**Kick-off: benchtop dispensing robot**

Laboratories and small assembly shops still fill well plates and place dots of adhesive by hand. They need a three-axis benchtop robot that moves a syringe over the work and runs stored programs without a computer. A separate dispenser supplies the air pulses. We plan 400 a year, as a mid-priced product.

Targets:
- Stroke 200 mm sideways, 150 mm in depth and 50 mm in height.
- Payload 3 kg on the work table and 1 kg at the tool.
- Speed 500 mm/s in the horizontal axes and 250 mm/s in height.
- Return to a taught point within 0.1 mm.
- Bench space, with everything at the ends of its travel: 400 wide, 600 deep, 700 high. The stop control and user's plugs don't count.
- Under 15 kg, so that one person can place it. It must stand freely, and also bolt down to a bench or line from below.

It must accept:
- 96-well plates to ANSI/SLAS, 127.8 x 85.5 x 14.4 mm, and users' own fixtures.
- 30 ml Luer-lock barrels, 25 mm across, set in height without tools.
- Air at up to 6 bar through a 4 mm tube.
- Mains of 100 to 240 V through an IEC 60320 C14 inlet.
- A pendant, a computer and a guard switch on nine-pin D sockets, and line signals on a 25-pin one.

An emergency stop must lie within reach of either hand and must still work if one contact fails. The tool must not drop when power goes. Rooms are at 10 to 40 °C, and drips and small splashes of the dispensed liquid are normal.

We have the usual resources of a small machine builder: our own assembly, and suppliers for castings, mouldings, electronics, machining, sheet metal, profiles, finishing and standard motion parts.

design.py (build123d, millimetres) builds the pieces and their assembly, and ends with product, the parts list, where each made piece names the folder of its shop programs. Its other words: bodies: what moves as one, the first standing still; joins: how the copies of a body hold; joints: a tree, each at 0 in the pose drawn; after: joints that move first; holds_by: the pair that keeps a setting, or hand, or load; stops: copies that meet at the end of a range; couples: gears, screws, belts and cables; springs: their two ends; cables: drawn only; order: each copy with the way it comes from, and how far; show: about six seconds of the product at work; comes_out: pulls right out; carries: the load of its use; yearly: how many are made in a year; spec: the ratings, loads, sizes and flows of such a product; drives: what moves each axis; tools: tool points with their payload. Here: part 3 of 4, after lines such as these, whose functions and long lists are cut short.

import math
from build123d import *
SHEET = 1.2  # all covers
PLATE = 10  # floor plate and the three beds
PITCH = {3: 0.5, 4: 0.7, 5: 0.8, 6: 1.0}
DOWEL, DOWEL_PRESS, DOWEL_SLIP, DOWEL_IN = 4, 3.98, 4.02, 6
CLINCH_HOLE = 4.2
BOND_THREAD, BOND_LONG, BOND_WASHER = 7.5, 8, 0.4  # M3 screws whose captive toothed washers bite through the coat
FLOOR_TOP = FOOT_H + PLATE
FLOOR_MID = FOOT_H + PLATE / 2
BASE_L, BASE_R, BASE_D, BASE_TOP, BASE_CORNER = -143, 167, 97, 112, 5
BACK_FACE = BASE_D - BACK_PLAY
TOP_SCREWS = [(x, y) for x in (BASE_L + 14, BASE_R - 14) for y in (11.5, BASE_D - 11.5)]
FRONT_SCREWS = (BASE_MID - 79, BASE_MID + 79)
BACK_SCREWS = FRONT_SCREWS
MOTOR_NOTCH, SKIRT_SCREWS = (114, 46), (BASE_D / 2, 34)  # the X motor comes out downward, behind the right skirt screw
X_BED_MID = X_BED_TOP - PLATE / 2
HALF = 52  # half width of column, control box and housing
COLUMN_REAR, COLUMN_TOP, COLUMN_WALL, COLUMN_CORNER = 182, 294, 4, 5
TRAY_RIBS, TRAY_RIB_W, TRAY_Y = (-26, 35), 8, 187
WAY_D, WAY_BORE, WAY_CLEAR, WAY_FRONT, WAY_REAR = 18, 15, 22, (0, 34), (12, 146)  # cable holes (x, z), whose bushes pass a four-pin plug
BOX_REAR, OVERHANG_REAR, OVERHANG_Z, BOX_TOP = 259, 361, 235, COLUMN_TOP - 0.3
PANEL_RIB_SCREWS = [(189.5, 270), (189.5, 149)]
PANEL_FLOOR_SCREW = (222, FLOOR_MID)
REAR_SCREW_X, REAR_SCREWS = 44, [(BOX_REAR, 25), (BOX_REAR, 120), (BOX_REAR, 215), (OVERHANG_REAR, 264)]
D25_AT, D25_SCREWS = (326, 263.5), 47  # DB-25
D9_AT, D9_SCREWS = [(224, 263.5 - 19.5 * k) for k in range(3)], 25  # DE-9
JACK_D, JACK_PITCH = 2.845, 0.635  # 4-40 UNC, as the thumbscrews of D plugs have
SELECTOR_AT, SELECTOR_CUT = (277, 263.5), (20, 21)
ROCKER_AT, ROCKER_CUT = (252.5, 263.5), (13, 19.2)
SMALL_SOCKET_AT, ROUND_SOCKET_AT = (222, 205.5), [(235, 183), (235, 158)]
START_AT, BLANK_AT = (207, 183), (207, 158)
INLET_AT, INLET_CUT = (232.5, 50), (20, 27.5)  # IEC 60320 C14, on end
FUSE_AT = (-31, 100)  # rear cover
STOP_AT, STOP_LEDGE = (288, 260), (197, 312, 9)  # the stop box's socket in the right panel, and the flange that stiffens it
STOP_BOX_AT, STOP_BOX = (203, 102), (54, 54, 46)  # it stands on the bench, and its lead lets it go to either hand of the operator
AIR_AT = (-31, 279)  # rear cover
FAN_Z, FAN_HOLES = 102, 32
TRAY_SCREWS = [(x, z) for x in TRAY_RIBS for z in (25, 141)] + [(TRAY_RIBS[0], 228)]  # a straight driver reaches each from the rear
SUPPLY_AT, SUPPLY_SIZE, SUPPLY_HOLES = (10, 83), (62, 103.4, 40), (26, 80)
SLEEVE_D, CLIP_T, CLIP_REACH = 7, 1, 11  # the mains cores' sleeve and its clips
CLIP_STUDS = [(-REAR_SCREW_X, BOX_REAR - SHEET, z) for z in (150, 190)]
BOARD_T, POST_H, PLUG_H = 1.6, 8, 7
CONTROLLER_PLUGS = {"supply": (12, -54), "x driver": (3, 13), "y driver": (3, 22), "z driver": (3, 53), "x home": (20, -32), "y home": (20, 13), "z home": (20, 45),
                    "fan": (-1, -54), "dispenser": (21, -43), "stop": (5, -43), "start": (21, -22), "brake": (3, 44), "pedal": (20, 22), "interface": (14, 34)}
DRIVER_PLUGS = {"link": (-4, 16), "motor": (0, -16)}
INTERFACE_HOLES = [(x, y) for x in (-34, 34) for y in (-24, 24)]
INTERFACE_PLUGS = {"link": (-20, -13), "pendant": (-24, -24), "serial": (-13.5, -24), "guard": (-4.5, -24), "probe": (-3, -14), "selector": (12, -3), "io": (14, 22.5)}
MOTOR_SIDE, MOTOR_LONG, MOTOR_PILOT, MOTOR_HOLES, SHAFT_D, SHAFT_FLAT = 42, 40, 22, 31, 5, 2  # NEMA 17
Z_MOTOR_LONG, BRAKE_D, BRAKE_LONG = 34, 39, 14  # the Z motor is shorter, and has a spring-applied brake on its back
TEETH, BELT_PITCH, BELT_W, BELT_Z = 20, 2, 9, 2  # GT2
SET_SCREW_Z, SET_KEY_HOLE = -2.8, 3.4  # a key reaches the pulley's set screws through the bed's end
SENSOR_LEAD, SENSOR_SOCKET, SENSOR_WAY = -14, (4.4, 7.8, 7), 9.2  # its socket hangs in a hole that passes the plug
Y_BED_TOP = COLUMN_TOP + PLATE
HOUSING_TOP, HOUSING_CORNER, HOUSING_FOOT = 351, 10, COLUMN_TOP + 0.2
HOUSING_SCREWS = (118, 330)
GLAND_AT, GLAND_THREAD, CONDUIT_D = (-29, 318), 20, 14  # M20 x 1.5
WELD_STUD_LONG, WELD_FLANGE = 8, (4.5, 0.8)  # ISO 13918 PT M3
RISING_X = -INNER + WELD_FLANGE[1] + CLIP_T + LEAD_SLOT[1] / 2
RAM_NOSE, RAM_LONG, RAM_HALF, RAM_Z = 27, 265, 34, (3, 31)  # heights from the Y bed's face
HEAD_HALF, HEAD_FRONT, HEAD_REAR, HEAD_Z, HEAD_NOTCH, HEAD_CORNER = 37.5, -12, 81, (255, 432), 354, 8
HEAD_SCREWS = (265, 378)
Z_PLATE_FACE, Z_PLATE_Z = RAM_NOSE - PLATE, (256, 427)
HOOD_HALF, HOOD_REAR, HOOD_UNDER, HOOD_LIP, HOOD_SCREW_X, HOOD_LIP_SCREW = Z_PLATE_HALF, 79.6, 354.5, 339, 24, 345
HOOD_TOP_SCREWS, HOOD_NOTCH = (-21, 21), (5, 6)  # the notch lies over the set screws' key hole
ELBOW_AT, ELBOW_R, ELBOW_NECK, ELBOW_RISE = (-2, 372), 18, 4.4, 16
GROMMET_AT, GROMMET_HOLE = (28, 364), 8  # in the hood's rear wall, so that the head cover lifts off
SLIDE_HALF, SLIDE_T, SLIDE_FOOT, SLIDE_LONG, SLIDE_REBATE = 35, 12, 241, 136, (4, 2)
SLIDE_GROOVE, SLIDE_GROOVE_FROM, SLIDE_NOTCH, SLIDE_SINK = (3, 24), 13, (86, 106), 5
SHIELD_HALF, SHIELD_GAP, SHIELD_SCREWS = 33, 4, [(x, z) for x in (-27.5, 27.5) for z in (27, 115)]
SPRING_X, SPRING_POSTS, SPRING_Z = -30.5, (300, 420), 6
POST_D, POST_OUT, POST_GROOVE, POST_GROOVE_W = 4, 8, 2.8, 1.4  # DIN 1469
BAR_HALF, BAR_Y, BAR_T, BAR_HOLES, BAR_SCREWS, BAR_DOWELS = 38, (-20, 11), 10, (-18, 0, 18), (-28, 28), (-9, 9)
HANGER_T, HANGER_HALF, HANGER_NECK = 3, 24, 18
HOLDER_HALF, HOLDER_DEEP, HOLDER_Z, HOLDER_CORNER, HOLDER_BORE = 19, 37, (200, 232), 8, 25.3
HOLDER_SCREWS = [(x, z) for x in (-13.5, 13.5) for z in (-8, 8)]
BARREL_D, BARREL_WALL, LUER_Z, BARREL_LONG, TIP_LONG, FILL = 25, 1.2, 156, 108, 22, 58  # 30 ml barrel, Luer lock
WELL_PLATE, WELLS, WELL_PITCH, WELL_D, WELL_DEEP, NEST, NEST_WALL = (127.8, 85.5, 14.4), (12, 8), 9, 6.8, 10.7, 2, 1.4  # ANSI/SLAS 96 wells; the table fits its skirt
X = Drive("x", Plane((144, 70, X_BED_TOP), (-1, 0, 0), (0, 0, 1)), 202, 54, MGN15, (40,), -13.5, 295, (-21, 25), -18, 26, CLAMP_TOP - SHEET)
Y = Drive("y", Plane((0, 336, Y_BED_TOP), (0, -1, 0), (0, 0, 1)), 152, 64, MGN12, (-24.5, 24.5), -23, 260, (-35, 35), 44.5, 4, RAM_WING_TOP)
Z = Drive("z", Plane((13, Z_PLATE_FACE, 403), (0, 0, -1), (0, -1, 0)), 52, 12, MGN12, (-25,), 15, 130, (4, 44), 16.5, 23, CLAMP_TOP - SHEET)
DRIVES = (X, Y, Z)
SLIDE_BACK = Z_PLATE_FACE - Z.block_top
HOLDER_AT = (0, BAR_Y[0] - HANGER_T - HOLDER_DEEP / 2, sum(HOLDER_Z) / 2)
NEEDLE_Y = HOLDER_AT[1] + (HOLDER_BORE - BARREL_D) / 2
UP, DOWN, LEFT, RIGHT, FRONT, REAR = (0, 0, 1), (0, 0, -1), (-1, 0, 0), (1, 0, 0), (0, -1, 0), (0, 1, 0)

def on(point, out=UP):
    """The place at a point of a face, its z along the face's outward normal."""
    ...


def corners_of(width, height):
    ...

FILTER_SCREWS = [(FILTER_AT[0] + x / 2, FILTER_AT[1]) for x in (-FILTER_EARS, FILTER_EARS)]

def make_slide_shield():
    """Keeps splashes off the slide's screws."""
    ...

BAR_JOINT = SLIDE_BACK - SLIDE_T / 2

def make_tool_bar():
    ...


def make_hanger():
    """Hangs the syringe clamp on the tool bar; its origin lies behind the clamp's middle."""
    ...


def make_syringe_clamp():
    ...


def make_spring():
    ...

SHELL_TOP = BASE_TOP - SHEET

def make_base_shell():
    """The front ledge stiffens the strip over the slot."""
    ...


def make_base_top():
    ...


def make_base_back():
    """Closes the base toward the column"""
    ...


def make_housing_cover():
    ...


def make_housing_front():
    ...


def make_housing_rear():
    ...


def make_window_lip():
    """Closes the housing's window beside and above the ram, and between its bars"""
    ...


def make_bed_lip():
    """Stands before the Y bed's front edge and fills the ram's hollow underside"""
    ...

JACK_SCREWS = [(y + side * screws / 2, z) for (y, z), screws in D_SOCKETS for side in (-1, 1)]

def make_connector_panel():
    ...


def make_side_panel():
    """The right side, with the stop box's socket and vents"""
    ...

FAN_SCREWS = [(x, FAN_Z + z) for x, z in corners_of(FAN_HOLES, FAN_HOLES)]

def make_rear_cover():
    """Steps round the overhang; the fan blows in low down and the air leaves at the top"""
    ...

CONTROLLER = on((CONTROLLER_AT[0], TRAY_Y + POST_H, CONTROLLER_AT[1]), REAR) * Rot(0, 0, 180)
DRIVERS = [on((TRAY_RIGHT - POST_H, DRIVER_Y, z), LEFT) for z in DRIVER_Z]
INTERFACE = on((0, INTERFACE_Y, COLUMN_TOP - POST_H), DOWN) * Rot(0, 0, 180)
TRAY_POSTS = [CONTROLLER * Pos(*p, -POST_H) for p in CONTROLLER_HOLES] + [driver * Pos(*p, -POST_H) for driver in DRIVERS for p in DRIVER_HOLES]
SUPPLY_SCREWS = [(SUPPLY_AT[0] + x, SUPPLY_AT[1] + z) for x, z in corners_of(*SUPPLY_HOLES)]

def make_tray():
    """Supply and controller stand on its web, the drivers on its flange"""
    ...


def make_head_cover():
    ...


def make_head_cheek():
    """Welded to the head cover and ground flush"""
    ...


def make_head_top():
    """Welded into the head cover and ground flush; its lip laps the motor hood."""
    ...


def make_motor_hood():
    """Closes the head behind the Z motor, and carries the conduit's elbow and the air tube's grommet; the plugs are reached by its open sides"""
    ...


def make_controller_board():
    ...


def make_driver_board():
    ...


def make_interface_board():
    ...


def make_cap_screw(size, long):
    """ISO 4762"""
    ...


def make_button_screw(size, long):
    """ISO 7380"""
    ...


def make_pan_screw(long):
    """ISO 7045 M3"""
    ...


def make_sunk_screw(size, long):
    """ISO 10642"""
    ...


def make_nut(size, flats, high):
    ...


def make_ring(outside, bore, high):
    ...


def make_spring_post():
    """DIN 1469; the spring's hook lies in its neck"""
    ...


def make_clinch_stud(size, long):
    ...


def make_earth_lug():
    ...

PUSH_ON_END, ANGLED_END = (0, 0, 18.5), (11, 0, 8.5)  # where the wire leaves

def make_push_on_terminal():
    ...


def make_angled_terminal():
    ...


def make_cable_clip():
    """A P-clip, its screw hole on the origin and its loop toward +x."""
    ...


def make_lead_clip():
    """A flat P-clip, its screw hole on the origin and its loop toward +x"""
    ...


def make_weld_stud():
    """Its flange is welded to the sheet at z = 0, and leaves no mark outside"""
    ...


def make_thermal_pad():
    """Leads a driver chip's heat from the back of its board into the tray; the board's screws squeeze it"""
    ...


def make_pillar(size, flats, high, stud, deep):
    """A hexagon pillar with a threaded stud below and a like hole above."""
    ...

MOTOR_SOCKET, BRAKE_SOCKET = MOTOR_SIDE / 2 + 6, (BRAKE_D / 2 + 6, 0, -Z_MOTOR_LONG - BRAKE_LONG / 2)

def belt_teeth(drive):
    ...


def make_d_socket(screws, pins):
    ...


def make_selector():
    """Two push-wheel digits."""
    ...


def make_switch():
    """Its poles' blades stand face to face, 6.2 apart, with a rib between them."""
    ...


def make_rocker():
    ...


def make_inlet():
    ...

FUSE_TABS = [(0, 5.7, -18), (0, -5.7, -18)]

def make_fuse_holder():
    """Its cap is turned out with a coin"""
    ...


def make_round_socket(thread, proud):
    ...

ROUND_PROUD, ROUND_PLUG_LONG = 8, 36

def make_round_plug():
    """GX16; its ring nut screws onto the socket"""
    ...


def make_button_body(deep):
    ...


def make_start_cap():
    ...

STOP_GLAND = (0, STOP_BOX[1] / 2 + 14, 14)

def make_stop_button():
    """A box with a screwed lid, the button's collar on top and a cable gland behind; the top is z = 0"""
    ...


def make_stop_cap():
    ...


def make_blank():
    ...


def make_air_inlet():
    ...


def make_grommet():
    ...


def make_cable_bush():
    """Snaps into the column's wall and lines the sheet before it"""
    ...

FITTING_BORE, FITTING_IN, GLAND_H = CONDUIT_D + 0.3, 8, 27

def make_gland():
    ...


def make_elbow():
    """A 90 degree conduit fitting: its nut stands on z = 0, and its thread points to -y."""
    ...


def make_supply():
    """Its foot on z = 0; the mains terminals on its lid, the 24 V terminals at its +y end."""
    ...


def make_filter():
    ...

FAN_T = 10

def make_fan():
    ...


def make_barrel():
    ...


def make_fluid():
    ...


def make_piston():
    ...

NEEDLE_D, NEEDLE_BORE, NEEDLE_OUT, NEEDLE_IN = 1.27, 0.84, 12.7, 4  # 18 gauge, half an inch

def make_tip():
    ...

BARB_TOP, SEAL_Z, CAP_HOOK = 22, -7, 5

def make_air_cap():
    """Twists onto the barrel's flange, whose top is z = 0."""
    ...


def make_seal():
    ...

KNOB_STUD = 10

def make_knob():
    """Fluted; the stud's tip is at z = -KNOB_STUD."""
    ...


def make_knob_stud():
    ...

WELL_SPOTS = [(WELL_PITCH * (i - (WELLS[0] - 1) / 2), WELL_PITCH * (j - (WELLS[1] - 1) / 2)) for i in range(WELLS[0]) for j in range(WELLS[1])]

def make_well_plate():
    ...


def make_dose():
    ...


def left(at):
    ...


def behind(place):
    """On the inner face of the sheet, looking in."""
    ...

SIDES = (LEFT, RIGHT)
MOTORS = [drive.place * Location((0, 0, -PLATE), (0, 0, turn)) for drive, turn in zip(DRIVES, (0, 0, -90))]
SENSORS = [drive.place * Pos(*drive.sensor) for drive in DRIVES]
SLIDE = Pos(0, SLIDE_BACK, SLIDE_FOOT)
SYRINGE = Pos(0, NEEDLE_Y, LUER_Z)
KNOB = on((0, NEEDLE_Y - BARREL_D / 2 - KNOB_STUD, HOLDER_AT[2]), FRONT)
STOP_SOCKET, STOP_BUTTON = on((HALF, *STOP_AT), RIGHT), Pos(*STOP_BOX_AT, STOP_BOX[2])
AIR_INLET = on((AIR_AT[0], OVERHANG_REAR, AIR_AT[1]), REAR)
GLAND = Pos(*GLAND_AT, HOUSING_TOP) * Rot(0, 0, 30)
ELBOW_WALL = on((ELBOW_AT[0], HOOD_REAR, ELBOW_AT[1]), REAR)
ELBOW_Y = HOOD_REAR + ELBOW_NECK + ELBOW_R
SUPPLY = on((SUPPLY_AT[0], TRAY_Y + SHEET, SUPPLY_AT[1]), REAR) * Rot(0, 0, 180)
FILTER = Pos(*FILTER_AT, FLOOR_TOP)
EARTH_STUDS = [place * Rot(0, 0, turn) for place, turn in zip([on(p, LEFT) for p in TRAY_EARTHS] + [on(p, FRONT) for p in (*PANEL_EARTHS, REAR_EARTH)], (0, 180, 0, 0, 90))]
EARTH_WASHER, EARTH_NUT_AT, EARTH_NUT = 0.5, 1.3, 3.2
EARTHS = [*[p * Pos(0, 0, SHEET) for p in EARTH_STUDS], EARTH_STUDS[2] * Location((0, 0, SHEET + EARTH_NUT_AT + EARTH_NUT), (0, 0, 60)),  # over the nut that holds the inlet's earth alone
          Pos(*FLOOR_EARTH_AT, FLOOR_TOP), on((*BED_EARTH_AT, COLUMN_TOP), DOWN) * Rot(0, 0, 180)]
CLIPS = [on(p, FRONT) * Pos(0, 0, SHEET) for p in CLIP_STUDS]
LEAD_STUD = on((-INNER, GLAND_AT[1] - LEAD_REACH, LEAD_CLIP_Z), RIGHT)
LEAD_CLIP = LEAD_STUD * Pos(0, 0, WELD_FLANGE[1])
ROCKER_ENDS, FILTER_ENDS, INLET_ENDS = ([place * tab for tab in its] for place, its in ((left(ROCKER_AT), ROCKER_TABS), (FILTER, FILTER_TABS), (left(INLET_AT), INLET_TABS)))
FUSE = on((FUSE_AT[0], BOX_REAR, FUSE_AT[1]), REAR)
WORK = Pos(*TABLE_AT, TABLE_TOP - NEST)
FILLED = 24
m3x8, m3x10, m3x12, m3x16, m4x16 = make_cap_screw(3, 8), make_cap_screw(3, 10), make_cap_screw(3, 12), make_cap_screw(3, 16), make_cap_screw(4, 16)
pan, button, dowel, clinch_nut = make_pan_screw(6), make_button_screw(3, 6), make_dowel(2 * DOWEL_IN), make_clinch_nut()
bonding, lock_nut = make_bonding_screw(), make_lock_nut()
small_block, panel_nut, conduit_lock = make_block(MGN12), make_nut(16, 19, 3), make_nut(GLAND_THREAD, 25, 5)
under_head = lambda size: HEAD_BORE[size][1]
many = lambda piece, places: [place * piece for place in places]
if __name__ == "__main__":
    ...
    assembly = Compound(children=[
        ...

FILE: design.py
        *many(m3x10, [Z.place * Pos(*p, Z.block_top + SLIDE_T - SLIDE_SINK) for p in Z.block_screws]),  # Slide screw
        SLIDE * Pos(0, -SLIDE_T) * make_slide_shield(),  # Slide shield-1
        *many(button, [SLIDE * on((x, -SLIDE_T - SHEET, z), FRONT) for x, z in SHIELD_SCREWS]),  # Shield screw
        *many(make_spring_post(), [on((SPRING_X, SLIDE_BACK, SPRING_POSTS[0]), REAR), on((SPRING_X, Z_PLATE_FACE, SPRING_POSTS[1]), FRONT)]),  # Spring post
        Pos(SPRING_X, Z_PLATE_FACE - SPRING_Z, SPRING_POSTS[0] + POST_D / 2) * make_spring(),  # Spring-1
        Pos(0, 0, SLIDE_FOOT) * make_tool_bar(),  # Tool bar-1
        *many(dowel, [Pos(x, BAR_JOINT, SLIDE_FOOT - DOWEL_IN) for x in BAR_DOWELS]),  # Bar dowel
        *many(make_cap_screw(4, 12), [on((x, BAR_JOINT, SLIDE_FOOT - BAR_T + under_head(4)), DOWN) for x in BAR_SCREWS]),  # Bar screw
        Pos(0, BAR_Y[0] - HANGER_T, HOLDER_AT[2]) * make_hanger(),  # Hanger-1
        *many(make_cap_screw(4, 10), [on((x, BAR_Y[0] - HANGER_T, SLIDE_FOOT - BAR_T / 2), FRONT) for x in BAR_HOLES[::2]]),  # Hanger screw
        Pos(*HOLDER_AT) * make_syringe_clamp(),  # Syringe clamp-1
        *many(make_sunk_screw(3, 8), [on((x, BAR_Y[0], HOLDER_AT[2] + z), REAR) for x, z in HOLDER_SCREWS]),  # Syringe clamp screw
        KNOB * make_knob(),  # Knob-1
        KNOB * make_knob_stud(),  # Knob stud-1
        SYRINGE * make_barrel(),  # Barrel-1
        SYRINGE * make_tip(),  # Tip-1
        SYRINGE * Pos(0, 0, -TIP_LONG) * make_ring(NEEDLE_D, NEEDLE_BORE, NEEDLE_OUT + NEEDLE_IN),  # Needle-1
        SYRINGE * make_fluid(),  # Fluid-1
        SYRINGE * make_piston(),  # Piston-1
        SYRINGE * Pos(0, 0, BARREL_LONG) * make_air_cap(),  # Air cap-1
        SYRINGE * Pos(0, 0, BARREL_LONG + SEAL_Z) * make_seal(),  # Cap seal-1
        WORK * make_well_plate(),  # Well plate-1
        *many(make_dose(), [WORK * Pos(*p, WELL_PLATE[2] - WELL_DEEP) for p in WELL_SPOTS[:FILLED]]),  # Dose
        make_base_shell(),  # Base shell-1
        *many(clinch_nut, [on((*p, SHELL_TOP - SHEET), DOWN) for p in TOP_SCREWS]),  # Base nut
        *many(pan, [on((x, 0, X_BED_MID), FRONT) for x in FRONT_SCREWS] + [on(p, out) for x, y, out in zip((BASE_L, BASE_R), SKIRT_SCREWS, SIDES) for p in ((x, y, FLOOR_MID), (x, BASE_D / 2, X_BED_MID))]),  # Base shell screw
        make_base_top(),  # Base top-1
        *many(pan, [Pos(*p, BASE_TOP) for p in TOP_SCREWS]),  # Base top screw
        make_base_back(),  # Base back-1
        *many(pan, [on((x, BACK_FACE, z), REAR) for x in BACK_SCREWS for z in (FLOOR_MID, X_BED_MID)]),  # Base back screw
        make_housing_cover(),  # Housing cover-1
        Pos(0, BASE_D) * make_housing_front(),  # Housing front-1
        Pos(0, OVERHANG_REAR - SHEET) * make_housing_rear(),  # Housing rear-1
        Pos(0, BASE_D, Y_BED_TOP) * make_window_lip(),  # Window lip-1
        Pos(0, BASE_D + SHEET + 0.3, Y_BED_TOP) * make_bed_lip(),  # Bed lip-1
        *many(bonding, [on((out[0] * HALF, y, COLUMN_TOP + PLATE / 2), out) for out in SIDES for y in HOUSING_SCREWS]),  # Housing screw
        GLAND * make_gland(),  # Gland-1
        Pos(ELBOW_AT[0], ELBOW_Y, ELBOW_AT[1] + ELBOW_R) * make_elbow(),  # Elbow-1
        *many(conduit_lock, [behind(GLAND), behind(ELBOW_WALL)]),  # Conduit nut
        make_motor_hood(),  # Motor hood-1
        *many(button, [on((x, RAM_NOSE + SHEET, HOOD_LIP_SCREW), REAR) for x in (-HOOD_SCREW_X, HOOD_SCREW_X)] + [Pos(x, Z_PLATE_FACE + PLATE / 2, Z_PLATE_Z[1] + SHEET) for x in HOOD_TOP_SCREWS]),  # Hood screw
        make_head_cover(),  # Head cover-1
        make_head_top(),  # Head top-1
        make_head_cheek(),  # Head cheek-1
        *many(pan, [on((out[0] * HEAD_HALF, Z_PLATE_FACE + PLATE / 2, z), out) for out in SIDES for z in HEAD_SCREWS]),  # Head screw
        on((GROMMET_AT[0], HOOD_REAR, GROMMET_AT[1]), REAR) * make_grommet(),  # Grommet-1
        make_connector_panel(),  # Connector panel-1
        make_side_panel(),  # Side panel-1
        *many(pan, [on((out[0] * HALF, *p), out) for out in SIDES for p in (*PANEL_RIB_SCREWS, PANEL_FLOOR_SCREW)]),  # Panel screw
        *many(clinch_nut, [on((out[0] * REAR_SCREW_X, y - 2 * SHEET, z), FRONT) for out in SIDES for y, z in REAR_SCREWS]),  # Panel nut
        make_rear_cover(),  # Rear cover-1
        *many(pan, [on((out[0] * REAR_SCREW_X, y, z), REAR) for out in SIDES for y, z in REAR_SCREWS]),  # Rear cover screw
        left(D25_AT) * make_d_socket(D25_SCREWS, 25),  # IO socket-1
        *many(make_d_socket(D9_SCREWS, 9), [left(at) for at in D9_AT]),  # Nine pin socket
        *many(make_pillar(JACK_D, 4.7, 4.8, 6, 4), [left(at) for at in JACK_SCREWS]),  # Jack screw
        left(SELECTOR_AT) * make_selector(),  # Program selector-1
        left(ROCKER_AT) * make_switch(),  # Mains switch-1
        left(ROCKER_AT) * make_rocker(),  # Mains rocker-1
        left(INLET_AT) * make_inlet(),  # Mains inlet-1
        left(SMALL_SOCKET_AT) * make_round_socket(12, 6),  # Probe socket-1
        FUSE * make_fuse_holder(),  # Fuse holder-1
        *many(make_nut(12, 15, 3), [behind(left(SMALL_SOCKET_AT)), behind(FUSE) * Rot(0, 0, 30)]),  # Panel ring nut
        *many(make_round_socket(16, ROUND_PROUD), [left(at) for at in ROUND_SOCKET_AT]),  # Round socket
        STOP_SOCKET * make_round_socket(16, ROUND_PROUD),  # Stop socket-1
        left(START_AT) * make_button_body(24),  # Start button-1
        left(START_AT) * make_start_cap(),  # Start cap-1
        STOP_SOCKET * make_round_plug(),  # Stop plug-1
        STOP_BUTTON * make_stop_button(),  # Stop button-1
        STOP_BUTTON * make_stop_cap(),  # Stop cap-1
        *many(panel_nut, [behind(p) for p in (*map(left, ROUND_SOCKET_AT), left(START_AT), STOP_SOCKET)]),  # Socket nut
        left(BLANK_AT) * make_blank(),  # Blanking cap-1
        AIR_INLET * make_air_inlet(),  # Air inlet-1
        behind(AIR_INLET) * Rot(0, 0, 30) * make_nut(10, 13, 2.5),  # Air inlet nut-1
        on((0, BOX_REAR - SHEET, FAN_Z), FRONT) * make_fan(),  # Fan-1
        *many(make_pan_screw(16), [on((x, BOX_REAR, z), REAR) for x, z in FAN_SCREWS]),  # Fan screw
        *many(lock_nut, [on((x, BOX_REAR - SHEET - FAN_T, z), FRONT) for x, z in FAN_SCREWS]),  # Fan nut
        make_tray(),  # Tray-1
        *many(bonding, [on((x, TRAY_Y + SHEET, z), REAR) for x, z in TRAY_SCREWS]),  # Tray screw
        *many(make_ring(CLINCH_HOLE, 3, POST_H), TRAY_POSTS),  # Standoff
        SUPPLY * make_supply(),  # Supply-1
        *many(make_pan_screw(5), [on((x, TRAY_Y, z), FRONT) for x, z in SUPPLY_SCREWS]),  # Supply screw
        FILTER * make_filter(),  # Line filter-1
        *many(bonding, [Pos(*p, FLOOR_TOP + 1) for p in FILTER_SCREWS]),  # Filter screw
        *many(make_push_on_terminal(), ROCKER_ENDS + FILTER_ENDS),  # Push-on terminal
        *many(make_angled_terminal(), INLET_ENDS),  # Angled terminal
        *many(make_clinch_stud(3, 10), [on(p, FRONT) for p in CLIP_STUDS]),  # Clip stud
        *many(make_cable_clip(), CLIPS),  # Cable clip
        LEAD_STUD * make_weld_stud(),  # Weld stud-1
        LEAD_CLIP * make_lead_clip(),  # Lead clip-1
        *many(lock_nut, [p * Pos(0, 0, 2 * CLIP_T) for p in (*CLIPS, LEAD_CLIP)]),  # Clip nut
        *many(make_clinch_stud(4, 12), EARTH_STUDS),  # Earth stud
        *many(make_ring(8, 4.3, EARTH_WASHER), EARTHS),  # Earth washer
        *many(make_earth_lug(), [p * Pos(0, 0, EARTH_WASHER) for p in EARTHS]),  # Earth lug
        *many(make_nut(4, 7, EARTH_NUT), [p * Pos(0, 0, EARTH_NUT_AT) for p in EARTHS[:-2]]),  # Earth nut
        *many(make_button_screw(4, 10), [p * Pos(0, 0, EARTH_NUT_AT) for p in EARTHS[-2:]]),  # Earth screw
        *many(make_cable_bush(), [on((x, y, z), out) for (x, z), y, out in ((WAY_FRONT, BASE_D, FRONT), (WAY_REAR, COLUMN_REAR, REAR))]),  # Cable bush
        CONTROLLER * make_controller_board(),  # Controller board-1
        *many(make_thermal_pad(), [p * Pos(0, 0, SHEET - POST_H) for p in DRIVERS]),  # Thermal pad
        *many(make_driver_board(), DRIVERS),  # Driver board

        INTERFACE * make_interface_board(),  # Interface board-1
        *many(make_pillar(3, 5.5, POST_H, 6, 6), [INTERFACE * Pos(*p, -POST_H) for p in INTERFACE_HOLES]),  # Pillar
        *many(pan, [p * Pos(0, 0, POST_H + BOARD_T) for p in TRAY_POSTS] + [INTERFACE * Pos(*p, BOARD_T) for p in INTERFACE_HOLES]),  # Board screw
    ])

# ---------------------------------------------------------------- cables
BENDS_AT = 3.6  # diameters


def way(body, d, corners):
    """Points and directions along straight runs through the corners, which are rounded."""
    corners = [Vector(c) for c in corners]
    runs = [(b - a).normalized() for a, b in zip(corners, corners[1:])]
    points = [(corners[0], runs[0])]
    for corner, before, after in zip(corners[1:], runs, runs[1:]):
        reach = max(BENDS_AT * d * math.tan(math.radians(before.get_angle(after)) / 2), 2)
        points += [(corner - before * reach, before), (corner + after * reach, after)]
    points.append((corners[-1], runs[-1]))
    return [[body, list(p), list(t)] for k, (p, t) in enumerate(points) if not k or (p - points[k - 1][0]).length > 0.5]


def lead(d, colour, *corners):
    return {"d": d, "finish": colour + " plastic", "through": way("frame", d, corners)}


def spot(place, x=0, y=0, z=0):
    return tuple((place * Pos(x, y, z)).position)


def plug(board, at, above=0):
    """The mouth of a board's socket, or a point above it."""
    return spot(board, *at, BOARD_T + PLUG_H + above)


def controller(name, above):
    return plug(CONTROLLER, CONTROLLER_PLUGS[name], above), plug(CONTROLLER, CONTROLLER_PLUGS[name])


def driver(k, name, above=19):
    return plug(DRIVERS[k], DRIVER_PLUGS[name], above), plug(DRIVERS[k], DRIVER_PLUGS[name])


def interface(name, above=9):
    return plug(INTERFACE, INTERFACE_PLUGS[name], above), plug(INTERFACE, INTERFACE_PLUGS[name])


def socket(at, deep, run):
    """The back of a part on the connector panel, and a point further in."""
    return spot(left(at), z=-deep), spot(left(at), z=-deep - run)


MOTOR_PLUGS = [spot(place, MOTOR_SOCKET, 0, 5 - long) for place, long in zip(MOTORS, (MOTOR_LONG, MOTOR_LONG, Z_MOTOR_LONG))]
BRAKE_PLUG = spot(MOTORS[2], *BRAKE_SOCKET)
SENSOR_PLUGS = [spot(place, SENSOR_LEAD, 0, -SENSOR_SOCKET[2]) for place in SENSORS]
TRAY_LOW, TRAY_HIGH, INLET_LUG, SIDE_LUG, REAR_LUG, LINK_LUG, FLOOR_LUG, BED_LUG = [spot(place, 0, -12, 2.3) for place in EARTHS]
SLEEVE_X, SLEEVE_Y, _ = spot(CLIPS[0], CLIP_REACH, 0, SLEEVE_D / 2 + CLIP_T)
SLEEVE = [(-12, SLEEVE_Y, 243), (SLEEVE_X, SLEEVE_Y, 205), (SLEEVE_X, SLEEVE_Y, 142)]
LOOP = [("frame", (*GLAND_AT, HOUSING_TOP + GLAND_H), 90), ("frame", (*GLAND_AT, 490), 90), ("frame", (-24, 262, 562), 170), ("ram", (-6, 153, 490), 234), ("ram", (ELBOW_AT[0], 114, 433), 236),
        ("ram", (ELBOW_AT[0], ELBOW_Y, ELBOW_AT[1] + ELBOW_R + ELBOW_RISE), 270)]
ELBOW_WAY = [("ram", (ELBOW_AT[0], ELBOW_Y, ELBOW_AT[1] + ELBOW_R), 270), ("ram", (ELBOW_AT[0], ELBOW_Y - ELBOW_R, ELBOW_AT[1]), 180)]


def in_conduit(stations, aside=0, out=0):
    """Along the conduit, so far beside its middle; each station has its heading in degrees from +y."""
    turns = [(body, p, math.cos(math.radians(a)), math.sin(math.radians(a))) for body, p, a in stations]
    return [[body, [x + aside, y + out * s, z - out * c], [0, c, s]] for body, (x, y, z), c, s in turns]


def to_head(d, finish, aside, out, row, foot, in_box, in_head, beyond=()):
    """From the control box up through the clip beside the ram's tail, through the conduit and into the head. row: its place in the clip; foot: the height from which it rises."""
    x, y, drop = GLAND_AT[0] + aside, GLAND_AT[1] + out, aside / 2
    rising = way("frame", d, [*in_box, *[(RISING_X, GLAND_AT[1] + row, z) for z in (foot, 332 - drop)], (x, y, 341 - drop), (x, y, HOUSING_TOP + 4)])
    entering = way("ram", d, [(ELBOW_AT[0] + aside, HOOD_REAR - 4, ELBOW_AT[1] + out), *in_head])
    return {"d": d, "finish": finish, "through": rising + in_conduit(LOOP + ELBOW_WAY, aside, out) + entering + list(beyond)}


def pushed_on(place, run):
    """Where the wire leaves a push-on terminal, and a point further on."""
    return spot(place, *PUSH_ON_END), spot(place, z=PUSH_ON_END[2] + run)


def from_inlet(k, run):
    x, y, z = ANGLED_END
    return spot(INLET_ENDS[k], x, y, z), spot(INLET_ENDS[k], x + run, y, z)


def to_supply(x, run):
    return spot(SUPPLY, x, -5, SUPPLY_SIZE[2] + 5 + run), spot(SUPPLY, x, -5, SUPPLY_SIZE[2] + 5)


def sleeved(colour, k, run, aside, back, *below):
    """A mains core from the switch down through the sleeve."""
    top, bend, foot = [(x + aside, y + back, z) for x, y, z in SLEEVE]
    return lead(2.2, colour, *pushed_on(ROCKER_ENDS[k], run), top, bend, (*foot[:2], foot[2] - 7), *below)


# Mains, 100 to 240 V, 2 A: inlet, fuse, two-pole switch, line filter, supply. Its cores end in insulated push-on terminals, or are soldered under shrink sleeve (fuse).
# The four cores to and from the switch run in a sleeve, which two clips hold 6 mm or more from all low-voltage leads.
# Earth: from the inlet to the connector panel's stud, alone under its nut; from a second nut there to the tray; from the tray's studs to supply, floor plate, Y bed, side panel and rear cover.
# Toothed washers under their screws bond column and housing, and one of the controller's screws earths the 0 V.
# 24 V, 6.2 A at most from the supply: controller, fan (0.1 A) and the two stop loops (fused at 0.2 A).
# Each loop runs through one contact of the stop box to the coil of one of two relays, whose contacts lie in series; nothing bridges them, so with the box unplugged the robot can't run.
# 24 V behind the relays, 3.7 A: three drivers, each on a six-core link with step, direction and enable; the Z brake (0.17 A, fused at 0.35 A); the dispenser's output (0.5 A, fused at 0.75 A).
# Each driver feeds its motor (1.8 A peak a phase) by a four-core lead of 0.25 mm2: X through the column, Y in the control box, Z through the conduit, beside the brake's two-core lead.
# 5 V, 0.5 A from the controller's converter: processor, interface board (ribbon), start lamp, start pedal's socket and the three home sensors, whose three-core leads run beside the motors'.
# The interface board serves the nine-pin sockets (pendant, computer, guard), the probe socket, the program selector and the 25-pin socket (4 in; 4 out, 24 V 150 mA).
# Air, 6 bar from the dispenser: inlet on the rear cover, 4 mm tube through the conduit and out of the hood to the syringe's cap.
CABLES = [
    {"d": CONDUIT_D, "finish": "black plastic", "through": in_conduit(LOOP)},
    to_head(4, "clear", 2.4, 1.6, 4.9, 305, [spot(AIR_INLET, z=-8), (AIR_AT[0], 323, AIR_AT[1])],
            [(0.4, 52, 373.6), (GROMMET_AT[0], 52, GROMMET_AT[1]), (GROMMET_AT[0], 100, GROMMET_AT[1]), (58, 100, GROMMET_AT[1]), (50, 22, 388)],
            [["ram", [44, -6, 393], [-0.25, -0.9, -0.35]], ["syringe", [7, -36, 322], [-0.35, -0.15, -0.92]], ["syringe", [0, NEEDLE_Y, LUER_Z + BARREL_LONG + BARB_TOP], DOWN]]),
    to_head(4, "black plastic", -2.4, 1.6, 0.7, 276, [*driver(2, "motor")[::-1], (-47, 226, 284)], [(-4.4, 44, 373.6), (-18, 35, 375), (-30, 31, 391), (-30, *MOTOR_PLUGS[2][1:]), MOTOR_PLUGS[2]]),
    to_head(2.6, "grey plastic", 2, -2.6, -2.8, 282, [*controller("z home", 12)[::-1], (-42, 222, 288)], [(0, 40, 369.4), (SENSOR_PLUGS[2][0], 40, SENSOR_PLUGS[2][2]), SENSOR_PLUGS[2]]),
    to_head(2.6, "blue plastic", -2, -2.6, -5.6, 286, [*controller("brake", 10)[::-1], (-46, 212, 289)], [(-4, 58, 369.4), (-25, 58, 369.4), (-25, *BRAKE_PLUG[1:]), BRAKE_PLUG]),
    lead(4, "black", MOTOR_PLUGS[0], (104, 70, 24), (-2, 66, 34), (-2, 140, 34), (10, 140, 145), (10, 200, 145), *driver(0, "motor")),
    lead(2.6, "grey", SENSOR_PLUGS[0], (*SENSOR_PLUGS[0][:2], 40), (99, 72, 33), (3, 70, 35), (3, 135, 35), (14.5, 135, 147.5), (14.5, 216, 147.5), *controller("x home", 13)),
    lead(4, "black", MOTOR_PLUGS[1], (0, 296, MOTOR_PLUGS[1][2]), (13, 250, 238), *driver(1, "motor")),
    lead(2.6, "grey", SENSOR_PLUGS[1], (*SENSOR_PLUGS[1][:2], 275), (24, 278, 260), (8, 244, 244), *controller("y home", 5)),
    lead(3.5, "grey", *controller("x driver", 14)[::-1], *driver(0, "link", 14)),
    *[lead(3.5, "grey", controller(name + " driver", 0)[0], *driver(k, "link")) for k, name in ((1, "y"), (2, "z"))],
    lead(2.2, "brown", *from_inlet(0, 8), (-29, 216, 76), (FUSE_AT[0], 241, 82), spot(FUSE, *FUSE_TABS[0])),
    {"d": SLEEVE_D, "finish": "black plastic", "through": way("frame", SLEEVE_D, SLEEVE)},
    sleeved("brown", 1, 15, -1.3, -1.2, (FUSE_AT[0], 241, 118), spot(FUSE, *FUSE_TABS[1])),
    sleeved("blue", 0, 15, -1.3, 1.2, (-42, 243, 120), (-27, 208, 90), *from_inlet(2, 15)[::-1]),
    sleeved("brown", 2, 23, 1.3, -1.2, (-22, 234, 120), (-15, 234, 84), *pushed_on(FILTER_ENDS[0], 10)[::-1]),
    sleeved("blue", 3, 23, 1.3, 1.2, (-11, 240, 126), (-11, 239, 84), *pushed_on(FILTER_ENDS[3], 10)[::-1]),
    lead(2.2, "brown", *pushed_on(FILTER_ENDS[1], 5), *to_supply(-14, 9)),
    lead(2.2, "blue", *pushed_on(FILTER_ENDS[2], 8), *to_supply(-6, 10)),
    lead(2.2, "green-yellow", *from_inlet(1, 8), (*INLET_LUG[:2], 54), INLET_LUG),
    lead(2.2, "green-yellow", LINK_LUG, (-18, 254, 66), (39, 253, 66), TRAY_LOW),
    lead(2.2, "green-yellow", TRAY_LOW, (38, 232, 45), FLOOR_LUG),
    lead(2.2, "green-yellow", TRAY_LOW, *to_supply(-22, 10)),
    lead(2.2, "green-yellow", TRAY_HIGH, (41, 252, 140), REAR_LUG),
    lead(2.2, "green-yellow", TRAY_HIGH, (39.5, 254.5, 150), (38.5, 254.5, 243), (40, 342, 243), (42, 348, 260), SIDE_LUG),
    lead(2.2, "green-yellow", TRAY_HIGH, (35, 254, 146), (35.5, 254.5, 241), (33, 320, 241), (BED_LUG[0], 320, BED_LUG[2]), BED_LUG),
    lead(3.5, "red", spot(SUPPLY, 19, SUPPLY_SIZE[1] / 2 + 5, 31), *controller("supply", 15)),
    *[lead(1.3, colour, (12 + x, 252, FAN_Z + 20), (12 + x, 252, 162), *[(p[0] + x, *p[1:]) for p in controller("fan", 12)]) for colour, x in (("red", 1.25), ("black", -1.25))],
    lead(2.6, "black", *socket(ROUND_SOCKET_AT[0], 11, 12), (-22, 214, 214), *controller("pedal", 12)),
    lead(2.6, "black", *socket(ROUND_SOCKET_AT[1], 11, 10), *controller("dispenser", 20)),
    lead(2, "yellow", *socket(START_AT, 24, 8), (-22, 225, 179), *controller("start", 20)),
    lead(3.5, "red", spot(STOP_SOCKET, z=-11), spot(STOP_SOCKET, z=-30), (19, 247, 234), *controller("stop", 40)),
    lead(5, "grey", spot(STOP_SOCKET, z=ROUND_PLUG_LONG), spot(STOP_SOCKET, z=ROUND_PLUG_LONG + 20), (108, STOP_AT[0], 2.6), (200, 440, 2.6), (330, 440, 2.6), (330, 230, 2.6), (STOP_BOX_AT[0], 230, 2.6),
         (STOP_BOX_AT[0], 190, 2.6), *[(STOP_BOX_AT[0], STOP_BOX_AT[1] + STOP_GLAND[1] + run, STOP_GLAND[2]) for run in (15, 0)]),
    lead(1.3, "grey", *controller("interface", 16)[::-1], *interface("link", 12)),
    lead(1.3, "grey", *socket(D9_AT[0], 12, 60), *interface("pendant")),
    lead(1.3, "grey", *socket(D9_AT[1], 12, 46), *interface("serial", 5)),
    lead(1.3, "grey", *socket(D9_AT[2], 12, 6), (5, 244, 264), *interface("guard", 5)),
    lead(2, "grey", *socket(SMALL_SOCKET_AT, 11, 5), (-2, 252, 235), *interface("probe", 17)),
    lead(1.3, "grey", socket(SELECTOR_AT, 28, 0)[0], *interface("selector", 14)),
    lead(1.3, "grey", *socket(D25_AT, 12, 13), (-27, 303, 267), *interface("io", 10)),
]

# ---------------------------------------------------------------- product
WHITE, GREY, ALU, STEEL = "#f2f3ee paint", "#c4c2b2 paint", "aluminium 6061-T6", "steel DC01"


def made(name, material, finish, **more):
    return {name: {"folder": name.lower().replace(" ", "_"), "material": material, "finish": finish, **more}}


def bought(what, finish, material, grams=None, threads=None, **more):
    return {"bought": what, "finish": finish, "material": material, **({"grams": grams} if grams else {}), **({"threads": threads} if threads else {}), **more}


def thread(male, d, z0, z1, at=((0, 0),), pitch=None):
    return [{"male": male, "d": d, "pitch": pitch or PITCH[d], "from": [*p, z0], "to": [*p, z1]} for p in at]


def guide(drive, name, rail_grams, block_grams):
    what = f"linear guide {name}, rail {drive.rail_long} long"
    high = drive.guide["block"][2]
    return {f"{drive.name.upper()} rail": bought(what, "steel", "bearing steel 100Cr6", rail_grams),
            f"{drive.name.upper()} block": bought(what, "steel", "bearing steel 100Cr6", block_grams, thread(False, 3, high, high - drive.guide["thread"], corners_of(*drive.guide["holes"])))}


def some(name, count=1, k=0):
    """The k-th run of so many copies of a piece."""
    return [f"{name}-{k * count + i + 1}" for i in range(count)]


def first(*names):
    return [name + "-1" for name in names]


def put(copies, out=None, travel=30, **more):
    return {"put": [copies] if isinstance(copies, str) else copies, **({"from": list(out), "travel": travel} if out else {}), **more}


def aside(name, steps, out=None, travel=30, **more):
    """Builds a group on the bench and then fits it."""
    return [{"group": name, "steps": steps}, put("@" + name, out, travel, **more)]


MOTOR_PARTS = [some(motor, 1, k) + some(motor + " shaft", 1, k) for motor, k in (("Motor", 0), ("Motor", 1), ("Brake motor", 0))]


def motor_steps(k):
    """The pulley goes on the motor, and the motor on its bed."""
    u, v, w = (DRIVES[k].plane.x_dir, DRIVES[k].plane.y_dir, DRIVES[k].plane.z_dir)
    flat, plain = some("Set screw", 2, k)
    return [*aside(f"{DRIVES[k].name} motor", [put(MOTOR_PARTS[k]), put(some("Pulley", 1, k), w), put(flat, v, 10), put(plain, u, 10)], -w, 40),
            put(some("Motor screw", 4, k), w), put(some("Stop pin", 2, k), w)]


def drive_steps(k):
    """Idler, belt, belt clamp, sensor and guides."""
    drive, one = DRIVES[k], lambda name: some(name, 1, k)
    u, v, w, axis = drive.plane.x_dir, drive.plane.y_dir, drive.plane.z_dir, drive.name.upper()
    bearings = [put(some("Bearing outer ring", 1, 2 * k + i) + some("Bearing inner ring", 1, 2 * k + i), out, 15) for i, out in enumerate((-w, w))]
    wheel = aside(f"{drive.name} wheel", [put(one("Idler")), bearings[0], put(one("Bearing spacer"), w, 15), bearings[1]], w, 20)
    near, far = some("Bumper", 2, k)
    before = sum(len(d.rail_screws) for d in DRIVES[:k])
    return [*aside(f"{drive.name} idler", [put(one("Slider")), put(one("Idler pin"), w, 10), *wheel, put(one("Idler clip"), -u, 12)], w, 20),
            put(f"{axis} belt-1", in_place="wound"),  # an endless belt: laid round the pulley, it drops over the idler's flange while the slider is pushed right in
            put(one("Tension screw"), w), put(one("Slider screw"), w),  # to 25 N a strand: plucked, X sounds 80 Hz, Y 100 Hz and Z 180 Hz
            *aside(f"{drive.name} clamp", [put(one("Belt clamp")), put(near, -u, 10), put(far, u, 10)], w, 20), put(one("Clamp plate"), v, 10), put(one("Clamp plate screw"), v, 10),
            put(one("Home sensor"), w), put(some("Sensor screw", 2, k), w),
            put(some(f"{axis} rail", len(drive.rails)), w), put(some("Rail screw", before + len(drive.rail_screws))[before:], w),
            put(some(f"{axis} block", len(drive.blocks)), u, drive.rail_long)]


def earth_steps(k, out):
    return [put(some(name, 1, k), out, 15) for name in ("Earth washer", "Earth lug", "Earth nut")]


def earth_screw_steps(k, out):
    return [put(some("Earth washer", 1, 6 + k), out), put(some("Earth lug", 1, 6 + k), out), put(some("Earth screw", 1, k), out)]


def both_sides(name, count, travel=15):
    return [put(some(name, count, k), out, travel) for k, out in enumerate(SIDES)]


# All leads come ready made, with their plugs. The X leads are drawn through the column while its top is open.
# The conduit comes with its leads and air tube in it, and goes on with the housing; its plugs pass the holes for gland and elbow, and the lock nuts.
# Its leads are laid in the clip on the housing's wall first, and drop through the Y bed's notch.
# Side panel, rear cover and head cover close last, once all is plugged in. The screws of drives and guides are set with thread locker.
# Carriage, ram and slide are pushed with their shoulder against the blocks while their screws are tightened.
ORDER = [
    put("Floor plate-1"),
    *aside("column", [put("Column-1"), put(some("Column dowel", 2), DOWN), put(some("Column dowel", 2, 1), UP)], UP, 30), put(some("Column screw", 4), DOWN),
    put(some("Foot", 4), DOWN), put(some("Foot screw", 4), DOWN), *earth_screw_steps(0, UP),
    *[step for k in (0, 1) for step in aside(f"support {k + 1}", [put(some("Bed support", 1, k)), put(some("Support dowel", 1, 2 * k), DOWN), put(some("Support dowel", 1, 2 * k + 1), UP)], UP, 30)],
    *aside("x bed", [put("X bed-1"), *motor_steps(0)], UP, 60), put(some("X bed screw", 4), UP, 60),
    *drive_steps(0),
    *aside("carriage", [put("Carriage-1"), put("Flag-1", DOWN), put(some("Flag screw", 2), DOWN)], UP, 30), put(some("Carriage screw", 10), UP),
    put("Base back-1", UP, 110), put(some("Base back screw", 4), REAR), put("Cable bush-1", FRONT, 10), put("Cable bush-2", REAR, 15),
    *aside("base shell", [put("Base shell-1"), put(some("Base nut", 4), DOWN, 10)], FRONT, 160),
    put(some("Base shell screw", 2), FRONT), put(some("Base shell screw", 2, 1), LEFT), put(some("Base shell screw", 2, 2), RIGHT),
    put("Base top-1", UP), put(some("Base top screw", 4), UP),
    *aside("riser", [put("Riser-1"), put(some("Riser dowel", 2), UP)], UP, 30), put("Table-1", UP), put(some("Table screw", 2), UP),
    *aside("y bed", [put("Y bed-1"), *motor_steps(1), put(some("Pillar", 4), DOWN), put("Interface board-1", DOWN), put(some("Board screw", 4, 3), DOWN), *earth_screw_steps(1, DOWN)], UP, 60), put(some("Y bed screw", 4), UP),
    *drive_steps(1),
    put("Bed lip-1", FRONT),  # after the blocks, which come onto their rails from this end
    *aside("ram", [put("Ram-1"), put(some("Ram dowel", 2), FRONT), put("Flag-2", UP), put(some("Flag screw", 2, 1), UP)], UP, 40),
    put(some("Ram web screw", 8) + some("Ram wing screw", 8) + some("Belt clamp screw", 2), UP),
    *aside("tray", [put("Tray-1"), put(some("Standoff", 6), FRONT), put(some("Standoff", 6, 1) + some("Earth stud", 2), RIGHT),
                    put("Supply-1", LEFT, 70), put(some("Supply screw", 4), FRONT), *earth_steps(0, LEFT), *earth_steps(1, LEFT),
                    put("Controller board-1", path=[[0, 4, 0], [-70, 0, 0]]), put(some("Board screw", 6), REAR), put(some("Thermal pad", 3), LEFT, 10),
                    put(some("Driver board", 3), path=[[-3, 0, 0], [0, 50, 0]]), put(some("Board screw", 6, 1), LEFT)],
           path=[[0, 12, 0], [110, 0, 0]]),
    put(some("Tray screw", len(TRAY_SCREWS)), REAR), put("Line filter-1", REAR), put(some("Filter screw", 2), UP), put(some("Push-on terminal", 4, 1), UP, 10),
    *aside("connector panel", [put("Connector panel-1"), put(some("Panel nut", 4), FRONT, 5), put(["Earth stud-3"] + some("Clip stud", 2), REAR, 15), *earth_steps(2, FRONT), *earth_steps(5, FRONT),
                               put(some("Cable clip", 2), FRONT, 10), put(some("Clip nut", 2), FRONT, 10),
                               put(first("IO socket") + some("Nine pin socket", 3), RIGHT), put(some("Jack screw", 8), LEFT),
                               put(first("Program selector", "Mains inlet", "Blanking cap", "Probe socket") + some("Round socket", 2), LEFT, 40), put(first("Mains switch", "Mains rocker"), LEFT),
                               put(first("Start button", "Start cap"), LEFT), put(first("Panel ring nut") + some("Socket nut", 3), RIGHT),
                               put(some("Push-on terminal", 4) + some("Angled terminal", 3), RIGHT, 10)], LEFT, 60),
    put(some("Panel screw", 3), LEFT, 15),
    *aside("housing", [put("Housing cover-1"), put("Housing front-1", FRONT), put("Housing rear-1", REAR), put("Weld stud-1", RIGHT, 10), put("Gland-1", UP), put("Conduit nut-1", DOWN, 70),
                       put("Lead clip-1", RIGHT, 10), put("Clip nut-3", RIGHT, 10), put("Window lip-1", FRONT, 10)], UP, 70),
    *both_sides("Housing screw", 2),
    *aside("z plate", [put("Z plate-1"), *motor_steps(2), put("Spring post-2", FRONT),
                       *aside("hood", [put("Motor hood-1"), put("Elbow-1", REAR), put("Conduit nut-2", FRONT, 70), put("Grommet-1", REAR)], REAR, 70), put(some("Hood screw", 2), REAR, 10), put(some("Hood screw", 2, 1), UP)], FRONT, 110),
    put(some("Z plate screw", 4), FRONT),
    *drive_steps(2),
    *aside("slide", [put("Slide-1"), put("Spring post-1", REAR), put(some("Bar dowel", 2), DOWN), put("Flag-3", REAR), put(some("Flag screw", 2, 2), REAR)], FRONT, 30),
    put(some("Slide screw", 8) + some("Belt clamp screw", 2, 1), FRONT), put("Spring-1", LEFT), put("Slide shield-1", FRONT), put(some("Shield screw", 4), FRONT),
    *aside("side panel", [put("Side panel-1"), put(some("Panel nut", 4, 1), FRONT, 5), put("Stop socket-1", RIGHT, 40), put("Socket nut-4", LEFT, 40),
                          put("Earth stud-4", REAR, 15), *earth_steps(3, FRONT)], RIGHT, 60),
    put(some("Panel screw", 3, 1), RIGHT, 15),
    *aside("rear cover", [put("Rear cover-1"), put("Earth stud-5", REAR, 15), *earth_steps(4, FRONT), put("Fan-1", FRONT), put(some("Fan screw", 4), REAR), put(some("Fan nut", 4), FRONT),
                          put(first("Air inlet", "Fuse holder"), REAR), put(["Air inlet nut-1", "Panel ring nut-2"], FRONT)], REAR, 130),
    put(some("Rear cover screw", 8), REAR),
    *aside("head cover", [put("Head cover-1"), put("Head top-1", UP), put("Head cheek-1", RIGHT)], UP, 190), *both_sides("Head screw", 2),
    put("Tool bar-1", DOWN), put(some("Bar screw", 2), DOWN),
    *aside("syringe clamp", [put("Syringe clamp-1"), put("Hanger-1", REAR), put(some("Syringe clamp screw", 4), REAR)], FRONT, 30), put(some("Hanger screw", 2), FRONT),
    put("Well plate-1", path=[[0, 0, 5], [0, -100, 0]]), put(some("Dose", FILLED), UP, 15),
    *aside("syringe", [put("Barrel-1"), put(first("Tip", "Needle"), DOWN), put("Fluid-1", UP, 110), put("Piston-1", UP, 60),
                       *aside("air cap", [put("Air cap-1"), put("Cap seal-1", DOWN)], UP, 30, turn={"at": [0, NEEDLE_Y, 0], "axis": UP, "angle": 90})], UP, 310),
    put(first("Knob", "Knob stud"), FRONT),
    put("Stop plug-1", RIGHT), put(first("Stop button", "Stop cap"), UP),
]

STANDARD = {
    "ISO4762 M3x8": ["Sensor screw", "Belt clamp screw"], "ISO4762 M3x10": ["Motor screw", "Rail screw", "Ram wing screw", "Slide screw"], "ISO4762 M3x12": ["Ram web screw"],
    "ISO4762 M3x16": ["Carriage screw"], "ISO4762 M4x10": ["Hanger screw"], "ISO4762 M4x12": ["Bar screw"], "ISO4762 M4x16": ["Z plate screw"], "ISO4762 M5x55": ["X bed screw"], "ISO4762 M6x20": ["Y bed screw"],
    "ISO7380 M3x6": ["Flag screw", "Shield screw", "Hood screw"], "ISO7380 M3x8": ["Clamp plate screw"], "ISO7380 M4x10": ["Foot screw", "Slider screw", "Earth screw"],
    "ISO10642 M3x8": ["Syringe clamp screw"], "ISO10642 M3x10": ["Tension screw"], "ISO10642 M4x25": ["Table screw"], "ISO10642 M6x25": ["Column screw"], "ISO4026 M3x5": ["Set screw"],
    "ISO7045 M3x5": ["Supply screw"], "ISO7045 M3x16": ["Fan screw"],
    "ISO7045 M3x6": ["Base shell screw", "Base top screw", "Base back screw", "Head screw", "Panel screw", "Rear cover screw", "Board screw"],
    "ISO2338 4x12": ["Column dowel", "Support dowel", "Ram dowel", "Bar dowel"], "ISO2338 4x24": ["Riser dowel"],
    "ISO10511 M3": ["Fan nut", "Clip nut"], "ISO4032 M4": ["Earth nut"], "CLINCH M3": ["Base nut", "Panel nut"], "STANDOFF M3x8": ["Standoff"], "STUD M4x12": ["Earth stud"], "STUD M3x10": ["Clip stud"],
    "DIN6799 3.2": ["Idler clip"],
}
MADE = [
    *[made(name, ALU, "aluminium") for name in ("Floor plate", "Bed support", "X bed", "Y bed", "Z plate", "Carriage", "Riser", "Table", "Slide", "Tool bar", "Hanger", "Belt clamp", "Idler", "Bearing spacer")],
    made("Syringe clamp", ALU, "#ecece6 anodised aluminium"), made("Column", "aluminium 6063-T6", GREY), made("Ram", "aluminium 6063-T6", "aluminium"),
    *[made(name, STEEL, WHITE) for name in ("Base shell", "Base top", "Base back", "Housing cover", "Housing front", "Housing rear", "Connector panel", "Side panel", "Rear cover", "Head cover", "Head top", "Head cheek", "Motor hood")],
    *[made(name, STEEL, "zinc steel") for name in ("Tray", "Flag", "Clamp plate", "Slide shield")], made("Slider", "mild steel S235", "zinc steel"),
    made("Idler pin", "stainless steel 303", "stainless steel"), made("Spring", "spring steel", "steel"),
    *[made(name, "FR4", "green plastic") for name in ("Controller board", "Driver board", "Interface board")],
    *[made(name, "rubber", "black rubber") for name in ("Window lip", "Bed lip")],
]
STEPPER = "stepper motor NEMA 17, 40 long, 24 V 1.7 A 0.45 N m"
BRAKE_STEPPER = "stepper motor NEMA 17, 34 long, 24 V 1.5 A 0.32 N m, with power-off brake 24 V 4 W 0.3 N m"
STOP_STATION = "emergency stop button in a box, latching, two normally closed contacts, 250 V 5 A"
BLACK, NICKEL = ("black plastic", "PA6"), ("nickel", "brass C360")
BOUGHT = {
    "Motor": bought(STEPPER, "#26272a paint", "steel", 275, thread(False, 3, 0, -5, corners_of(MOTOR_HOLES, MOTOR_HOLES))), "Motor shaft": bought(STEPPER, "steel", "steel C45", 9),
    "Brake motor": bought(BRAKE_STEPPER, "#26272a paint", "steel", 315, thread(False, 3, 0, -5, corners_of(MOTOR_HOLES, MOTOR_HOLES))), "Brake motor shaft": bought(BRAKE_STEPPER, "steel", "steel C45", 10),
    **{name: bought(f"pan screw M3 x {BOND_LONG} with captive toothed washer", "zinc steel", "steel", threads=thread(True, 3, 0, BOND_WASHER - BOND_LONG)) for name in ("Housing screw", "Tray screw", "Filter screw")},
    "Pulley": bought("timing pulley GT2, 20 teeth, bore 5", "aluminium", ALU, threads=[{"male": False, "d": 3, "pitch": PITCH[3], "from": [8 * a, 8 * b, SET_SCREW_Z], "to": [2 * a, 2 * b, SET_SCREW_Z]} for a, b in ((0, 1), (1, 0))]),
    **{f"{d.name.upper()} belt": bought(f"timing belt GT2 x 9, {belt_teeth(d)} teeth, corded", "black rubber", "rubber") for d in DRIVES},
    **guide(X, "MGN15C", 310, 59), **guide(Y, "MGN12C", 165, 34), **guide(Z, "MGN12C", 83, 34),
    **{name: bought("flanged ball bearing F684ZZ, 4 x 9 x 4", "steel", "bearing steel 100Cr6") for name in ("Bearing outer ring", "Bearing inner ring")},
    "Stop pin": bought("hardened dowel pin ISO 8734 6 x 20", "steel", "bearing steel 100Cr6"), "Spring post": bought("grooved pin with neck DIN 1469 4 x 14", "steel", "free-cutting steel 11SMnPb30"),
    "Bumper": bought("rubber buffer 8 x 3 with M3 stud", "black rubber", "rubber", threads=thread(True, 3, 0, -4)),
    "Home sensor": bought("slotted optical sensor 5 V 15 mA, with socket", *BLACK), "Foot": bought("rubber foot 20 x 8 with steel washer", "black rubber", "rubber"),
    "Knob": bought("thumb knob 21, M5 x 10", *BLACK), "Knob stud": bought("thumb knob 21, M5 x 10", "brass", "brass C360", threads=thread(True, 5, 0, -KNOB_STUD)),
    "Barrel": bought("dispensing barrel 30 ml, Luer lock", "clear", "PP"),
    "Tip": bought("dispensing tip 18 gauge, Luer lock", "#ee8fa0 plastic", "PP"), "Needle": bought("dispensing tip 18 gauge, Luer lock", "stainless steel", "stainless steel 304"),
    "Piston": bought("barrel piston 30 ml", "white plastic", "HDPE"), "Air cap": bought("barrel adapter 30 ml with hose barb", "black plastic", "acetal (POM)"),
    "Cap seal": bought("O-ring 19.4 x 2", "black rubber", "rubber NBR"),
    "Fluid": bought("red reagent", "#8e1420 plastic", "water", prop=True), "Dose": bought("red reagent, one dose", "#d9636a plastic", "water", prop=True),
    "Well plate": bought("96-well plate, ANSI/SLAS", "clear", "PS", 65, prop=True),
    "Gland": bought("conduit fitting M20 x 1.5, straight", *BLACK, threads=thread(True, GLAND_THREAD, 0, -FITTING_IN, pitch=1.5)),
    "Elbow": bought("conduit fitting M20 x 1.5, 90 degrees", *BLACK, threads=[{"male": True, "d": GLAND_THREAD, "pitch": 1.5, "from": [0, -ELBOW_R - ELBOW_NECK, -ELBOW_R], "to": [0, -ELBOW_R - ELBOW_NECK - FITTING_IN, -ELBOW_R]}]),
    "Conduit nut": bought("lock nut M20 x 1.5", *BLACK, threads=thread(False, GLAND_THREAD, 0, 5, pitch=1.5)), "Grommet": bought("grommet 4 x 8", "black rubber", "rubber"),
    "IO socket": bought("D socket DB-25 with ribbon", "#4f80b4 plastic", "PBT-GF30", 14, thread(False, JACK_D, -SHEET, -7, [(-D25_SCREWS / 2, 0), (D25_SCREWS / 2, 0)], JACK_PITCH)),
    "Nine pin socket": bought("D socket DE-9 with ribbon", "#4a4d52 plastic", "PBT-GF30", 7, thread(False, JACK_D, -SHEET, -7, [(-D9_SCREWS / 2, 0), (D9_SCREWS / 2, 0)], JACK_PITCH)),
    "Jack screw": bought("jack screw 4-40 UNC", *NICKEL, threads=thread(True, JACK_D, 0, -6, pitch=JACK_PITCH) + thread(False, JACK_D, 4.8, 0.8, pitch=JACK_PITCH)),
    "Program selector": bought("push-wheel selector, two digits BCD, 5 V, snap-in", *BLACK),
    "Mains switch": bought("rocker switch, two poles, 250 V 6 A, snap-in", *BLACK), "Mains rocker": bought("rocker switch, two poles, 250 V 6 A, snap-in", "#d8343a plastic", "PC"),
    "Mains inlet": bought("mains inlet IEC 60320 C14, 250 V, snap-in", *BLACK), "Fuse holder": bought("panel fuse holder 5 x 20, 250 V, with fuse T2A", *BLACK, threads=thread(True, 12, 0, -9, pitch=1)),
    "Probe socket": bought("round socket GX12", *NICKEL, 8, thread(True, 12, 0, -7, pitch=1), inside="black plastic"), "Panel ring nut": bought("panel nut M12 x 1", *NICKEL, threads=thread(False, 12, 0, 3, pitch=1)),
    "Round socket": bought("round socket GX16, four pins", *NICKEL, 12, thread(True, 16, 0, -7, pitch=1), inside="black plastic"), "Socket nut": bought("panel nut M16 x 1", *NICKEL, threads=thread(False, 16, 0, 3, pitch=1)),
    "Start button": bought("push button 16, lit, 5 V", *BLACK, threads=thread(True, 16, 0, -9, pitch=1)), "Start cap": bought("push button 16, lit, 5 V", "#f09a1c plastic", "PC"),
    "Stop button": bought(STOP_STATION, "yellow plastic", "PC", 110), "Stop cap": bought(STOP_STATION, "#c8201c plastic", "PC"),
    "Stop socket": bought("round socket GX16, four pins, for the stop box", *NICKEL, 12, thread(True, 16, 0, -7, pitch=1) + thread(True, 16, 1.5, ROUND_PROUD, pitch=1), inside="black plastic"),
    "Stop plug": bought("round plug GX16, four pins", *NICKEL, 18, thread(False, 16, 3, ROUND_PROUD, pitch=1)),
    "Blanking cap": bought("blanking cap 16, snap-in", "#33363a plastic", "PA6"),
    "Air inlet": bought("push-in bulkhead fitting 4", *NICKEL, threads=thread(True, 10, 0, -9, pitch=1)), "Air inlet nut": bought("panel nut M10 x 1", *NICKEL, threads=thread(False, 10, 0, 2.5, pitch=1)),
    "Fan": bought("fan 40 x 10, 24 V 1.5 W", *BLACK, 15),
    "Supply": bought("enclosed power supply 100 to 240 V, 24 V 150 W", "aluminium", "aluminium 5052-H32", 330, thread(False, 3, 0, 5, corners_of(*SUPPLY_HOLES))),
    "Line filter": bought("line filter 250 V 3 A", "nickel", STEEL, 50), "Earth lug": bought("ring terminal M4", "tin", "copper"),
    "Earth washer": bought("toothed lock washer DIN 6798 A 4.3", "zinc steel", "spring steel"), "Cable bush": bought("cable bush 15 x 18, snap-in", "black rubber", "rubber"),
    "Push-on terminal": bought("push-on terminal 4.8 x 0.8, fully insulated", "#c8352c plastic", "brass C260", 0.7),
    "Angled terminal": bought("push-on flag terminal 4.8 x 0.8, fully insulated", "#c8352c plastic", "brass C260", 0.7), "Cable clip": bought("P-clip 7", *BLACK),
    "Lead clip": bought("flat P-clip 14 x 4", *BLACK), "Weld stud": bought("weld stud ISO 13918 PT M3 x 8", "steel", "mild steel S235", threads=thread(True, 3, WELD_STUD_LONG, WELD_FLANGE[1])),
    "Thermal pad": bought("thermal gap pad 20 x 20 x 8, 3 W/mK, soft, self-adhesive", "grey rubber", "silicone", 9),
    "Pillar": bought("hexagon pillar M3 x 8", *NICKEL, threads=thread(True, 3, 0, -6) + thread(False, 3, POST_H, POST_H - 6)),
}


def carried(k):
    """What each carriage takes along of its drive."""
    return some("Belt clamp", 1, k) + some("Clamp plate", 1, k) + some("Clamp plate screw", 1, k) + some("Bumper", 2, k) + some("Flag", 1, k) + some("Flag screw", 2, k)


def pairs(copies, host, how):
    return [[copy, host, how] for copy in copies]


BEDS, CARRIERS, CARRIAGES = first("X bed", "Y bed", "Z plate"), ("frame", "frame", "ram"), ("table", "ram", "slide")
MOTOR_TORQUES = [(0.24, 0.34), (0.24, 0.34), (0.22, 0.27)]  # N m at full speed and at rest, at the drivers' 1.8 A peak
CORD_R = TEETH * BELT_PITCH / math.tau
SYRINGE_RANGE = [HOLDER_Z[1] - (LUER_Z + BARREL_LONG - CAP_HOOK), HOLDER_Z[1] - (LUER_Z - TIP_LONG) + 2]  # from the cap's hooks on the clamp to the tip drawn out of it
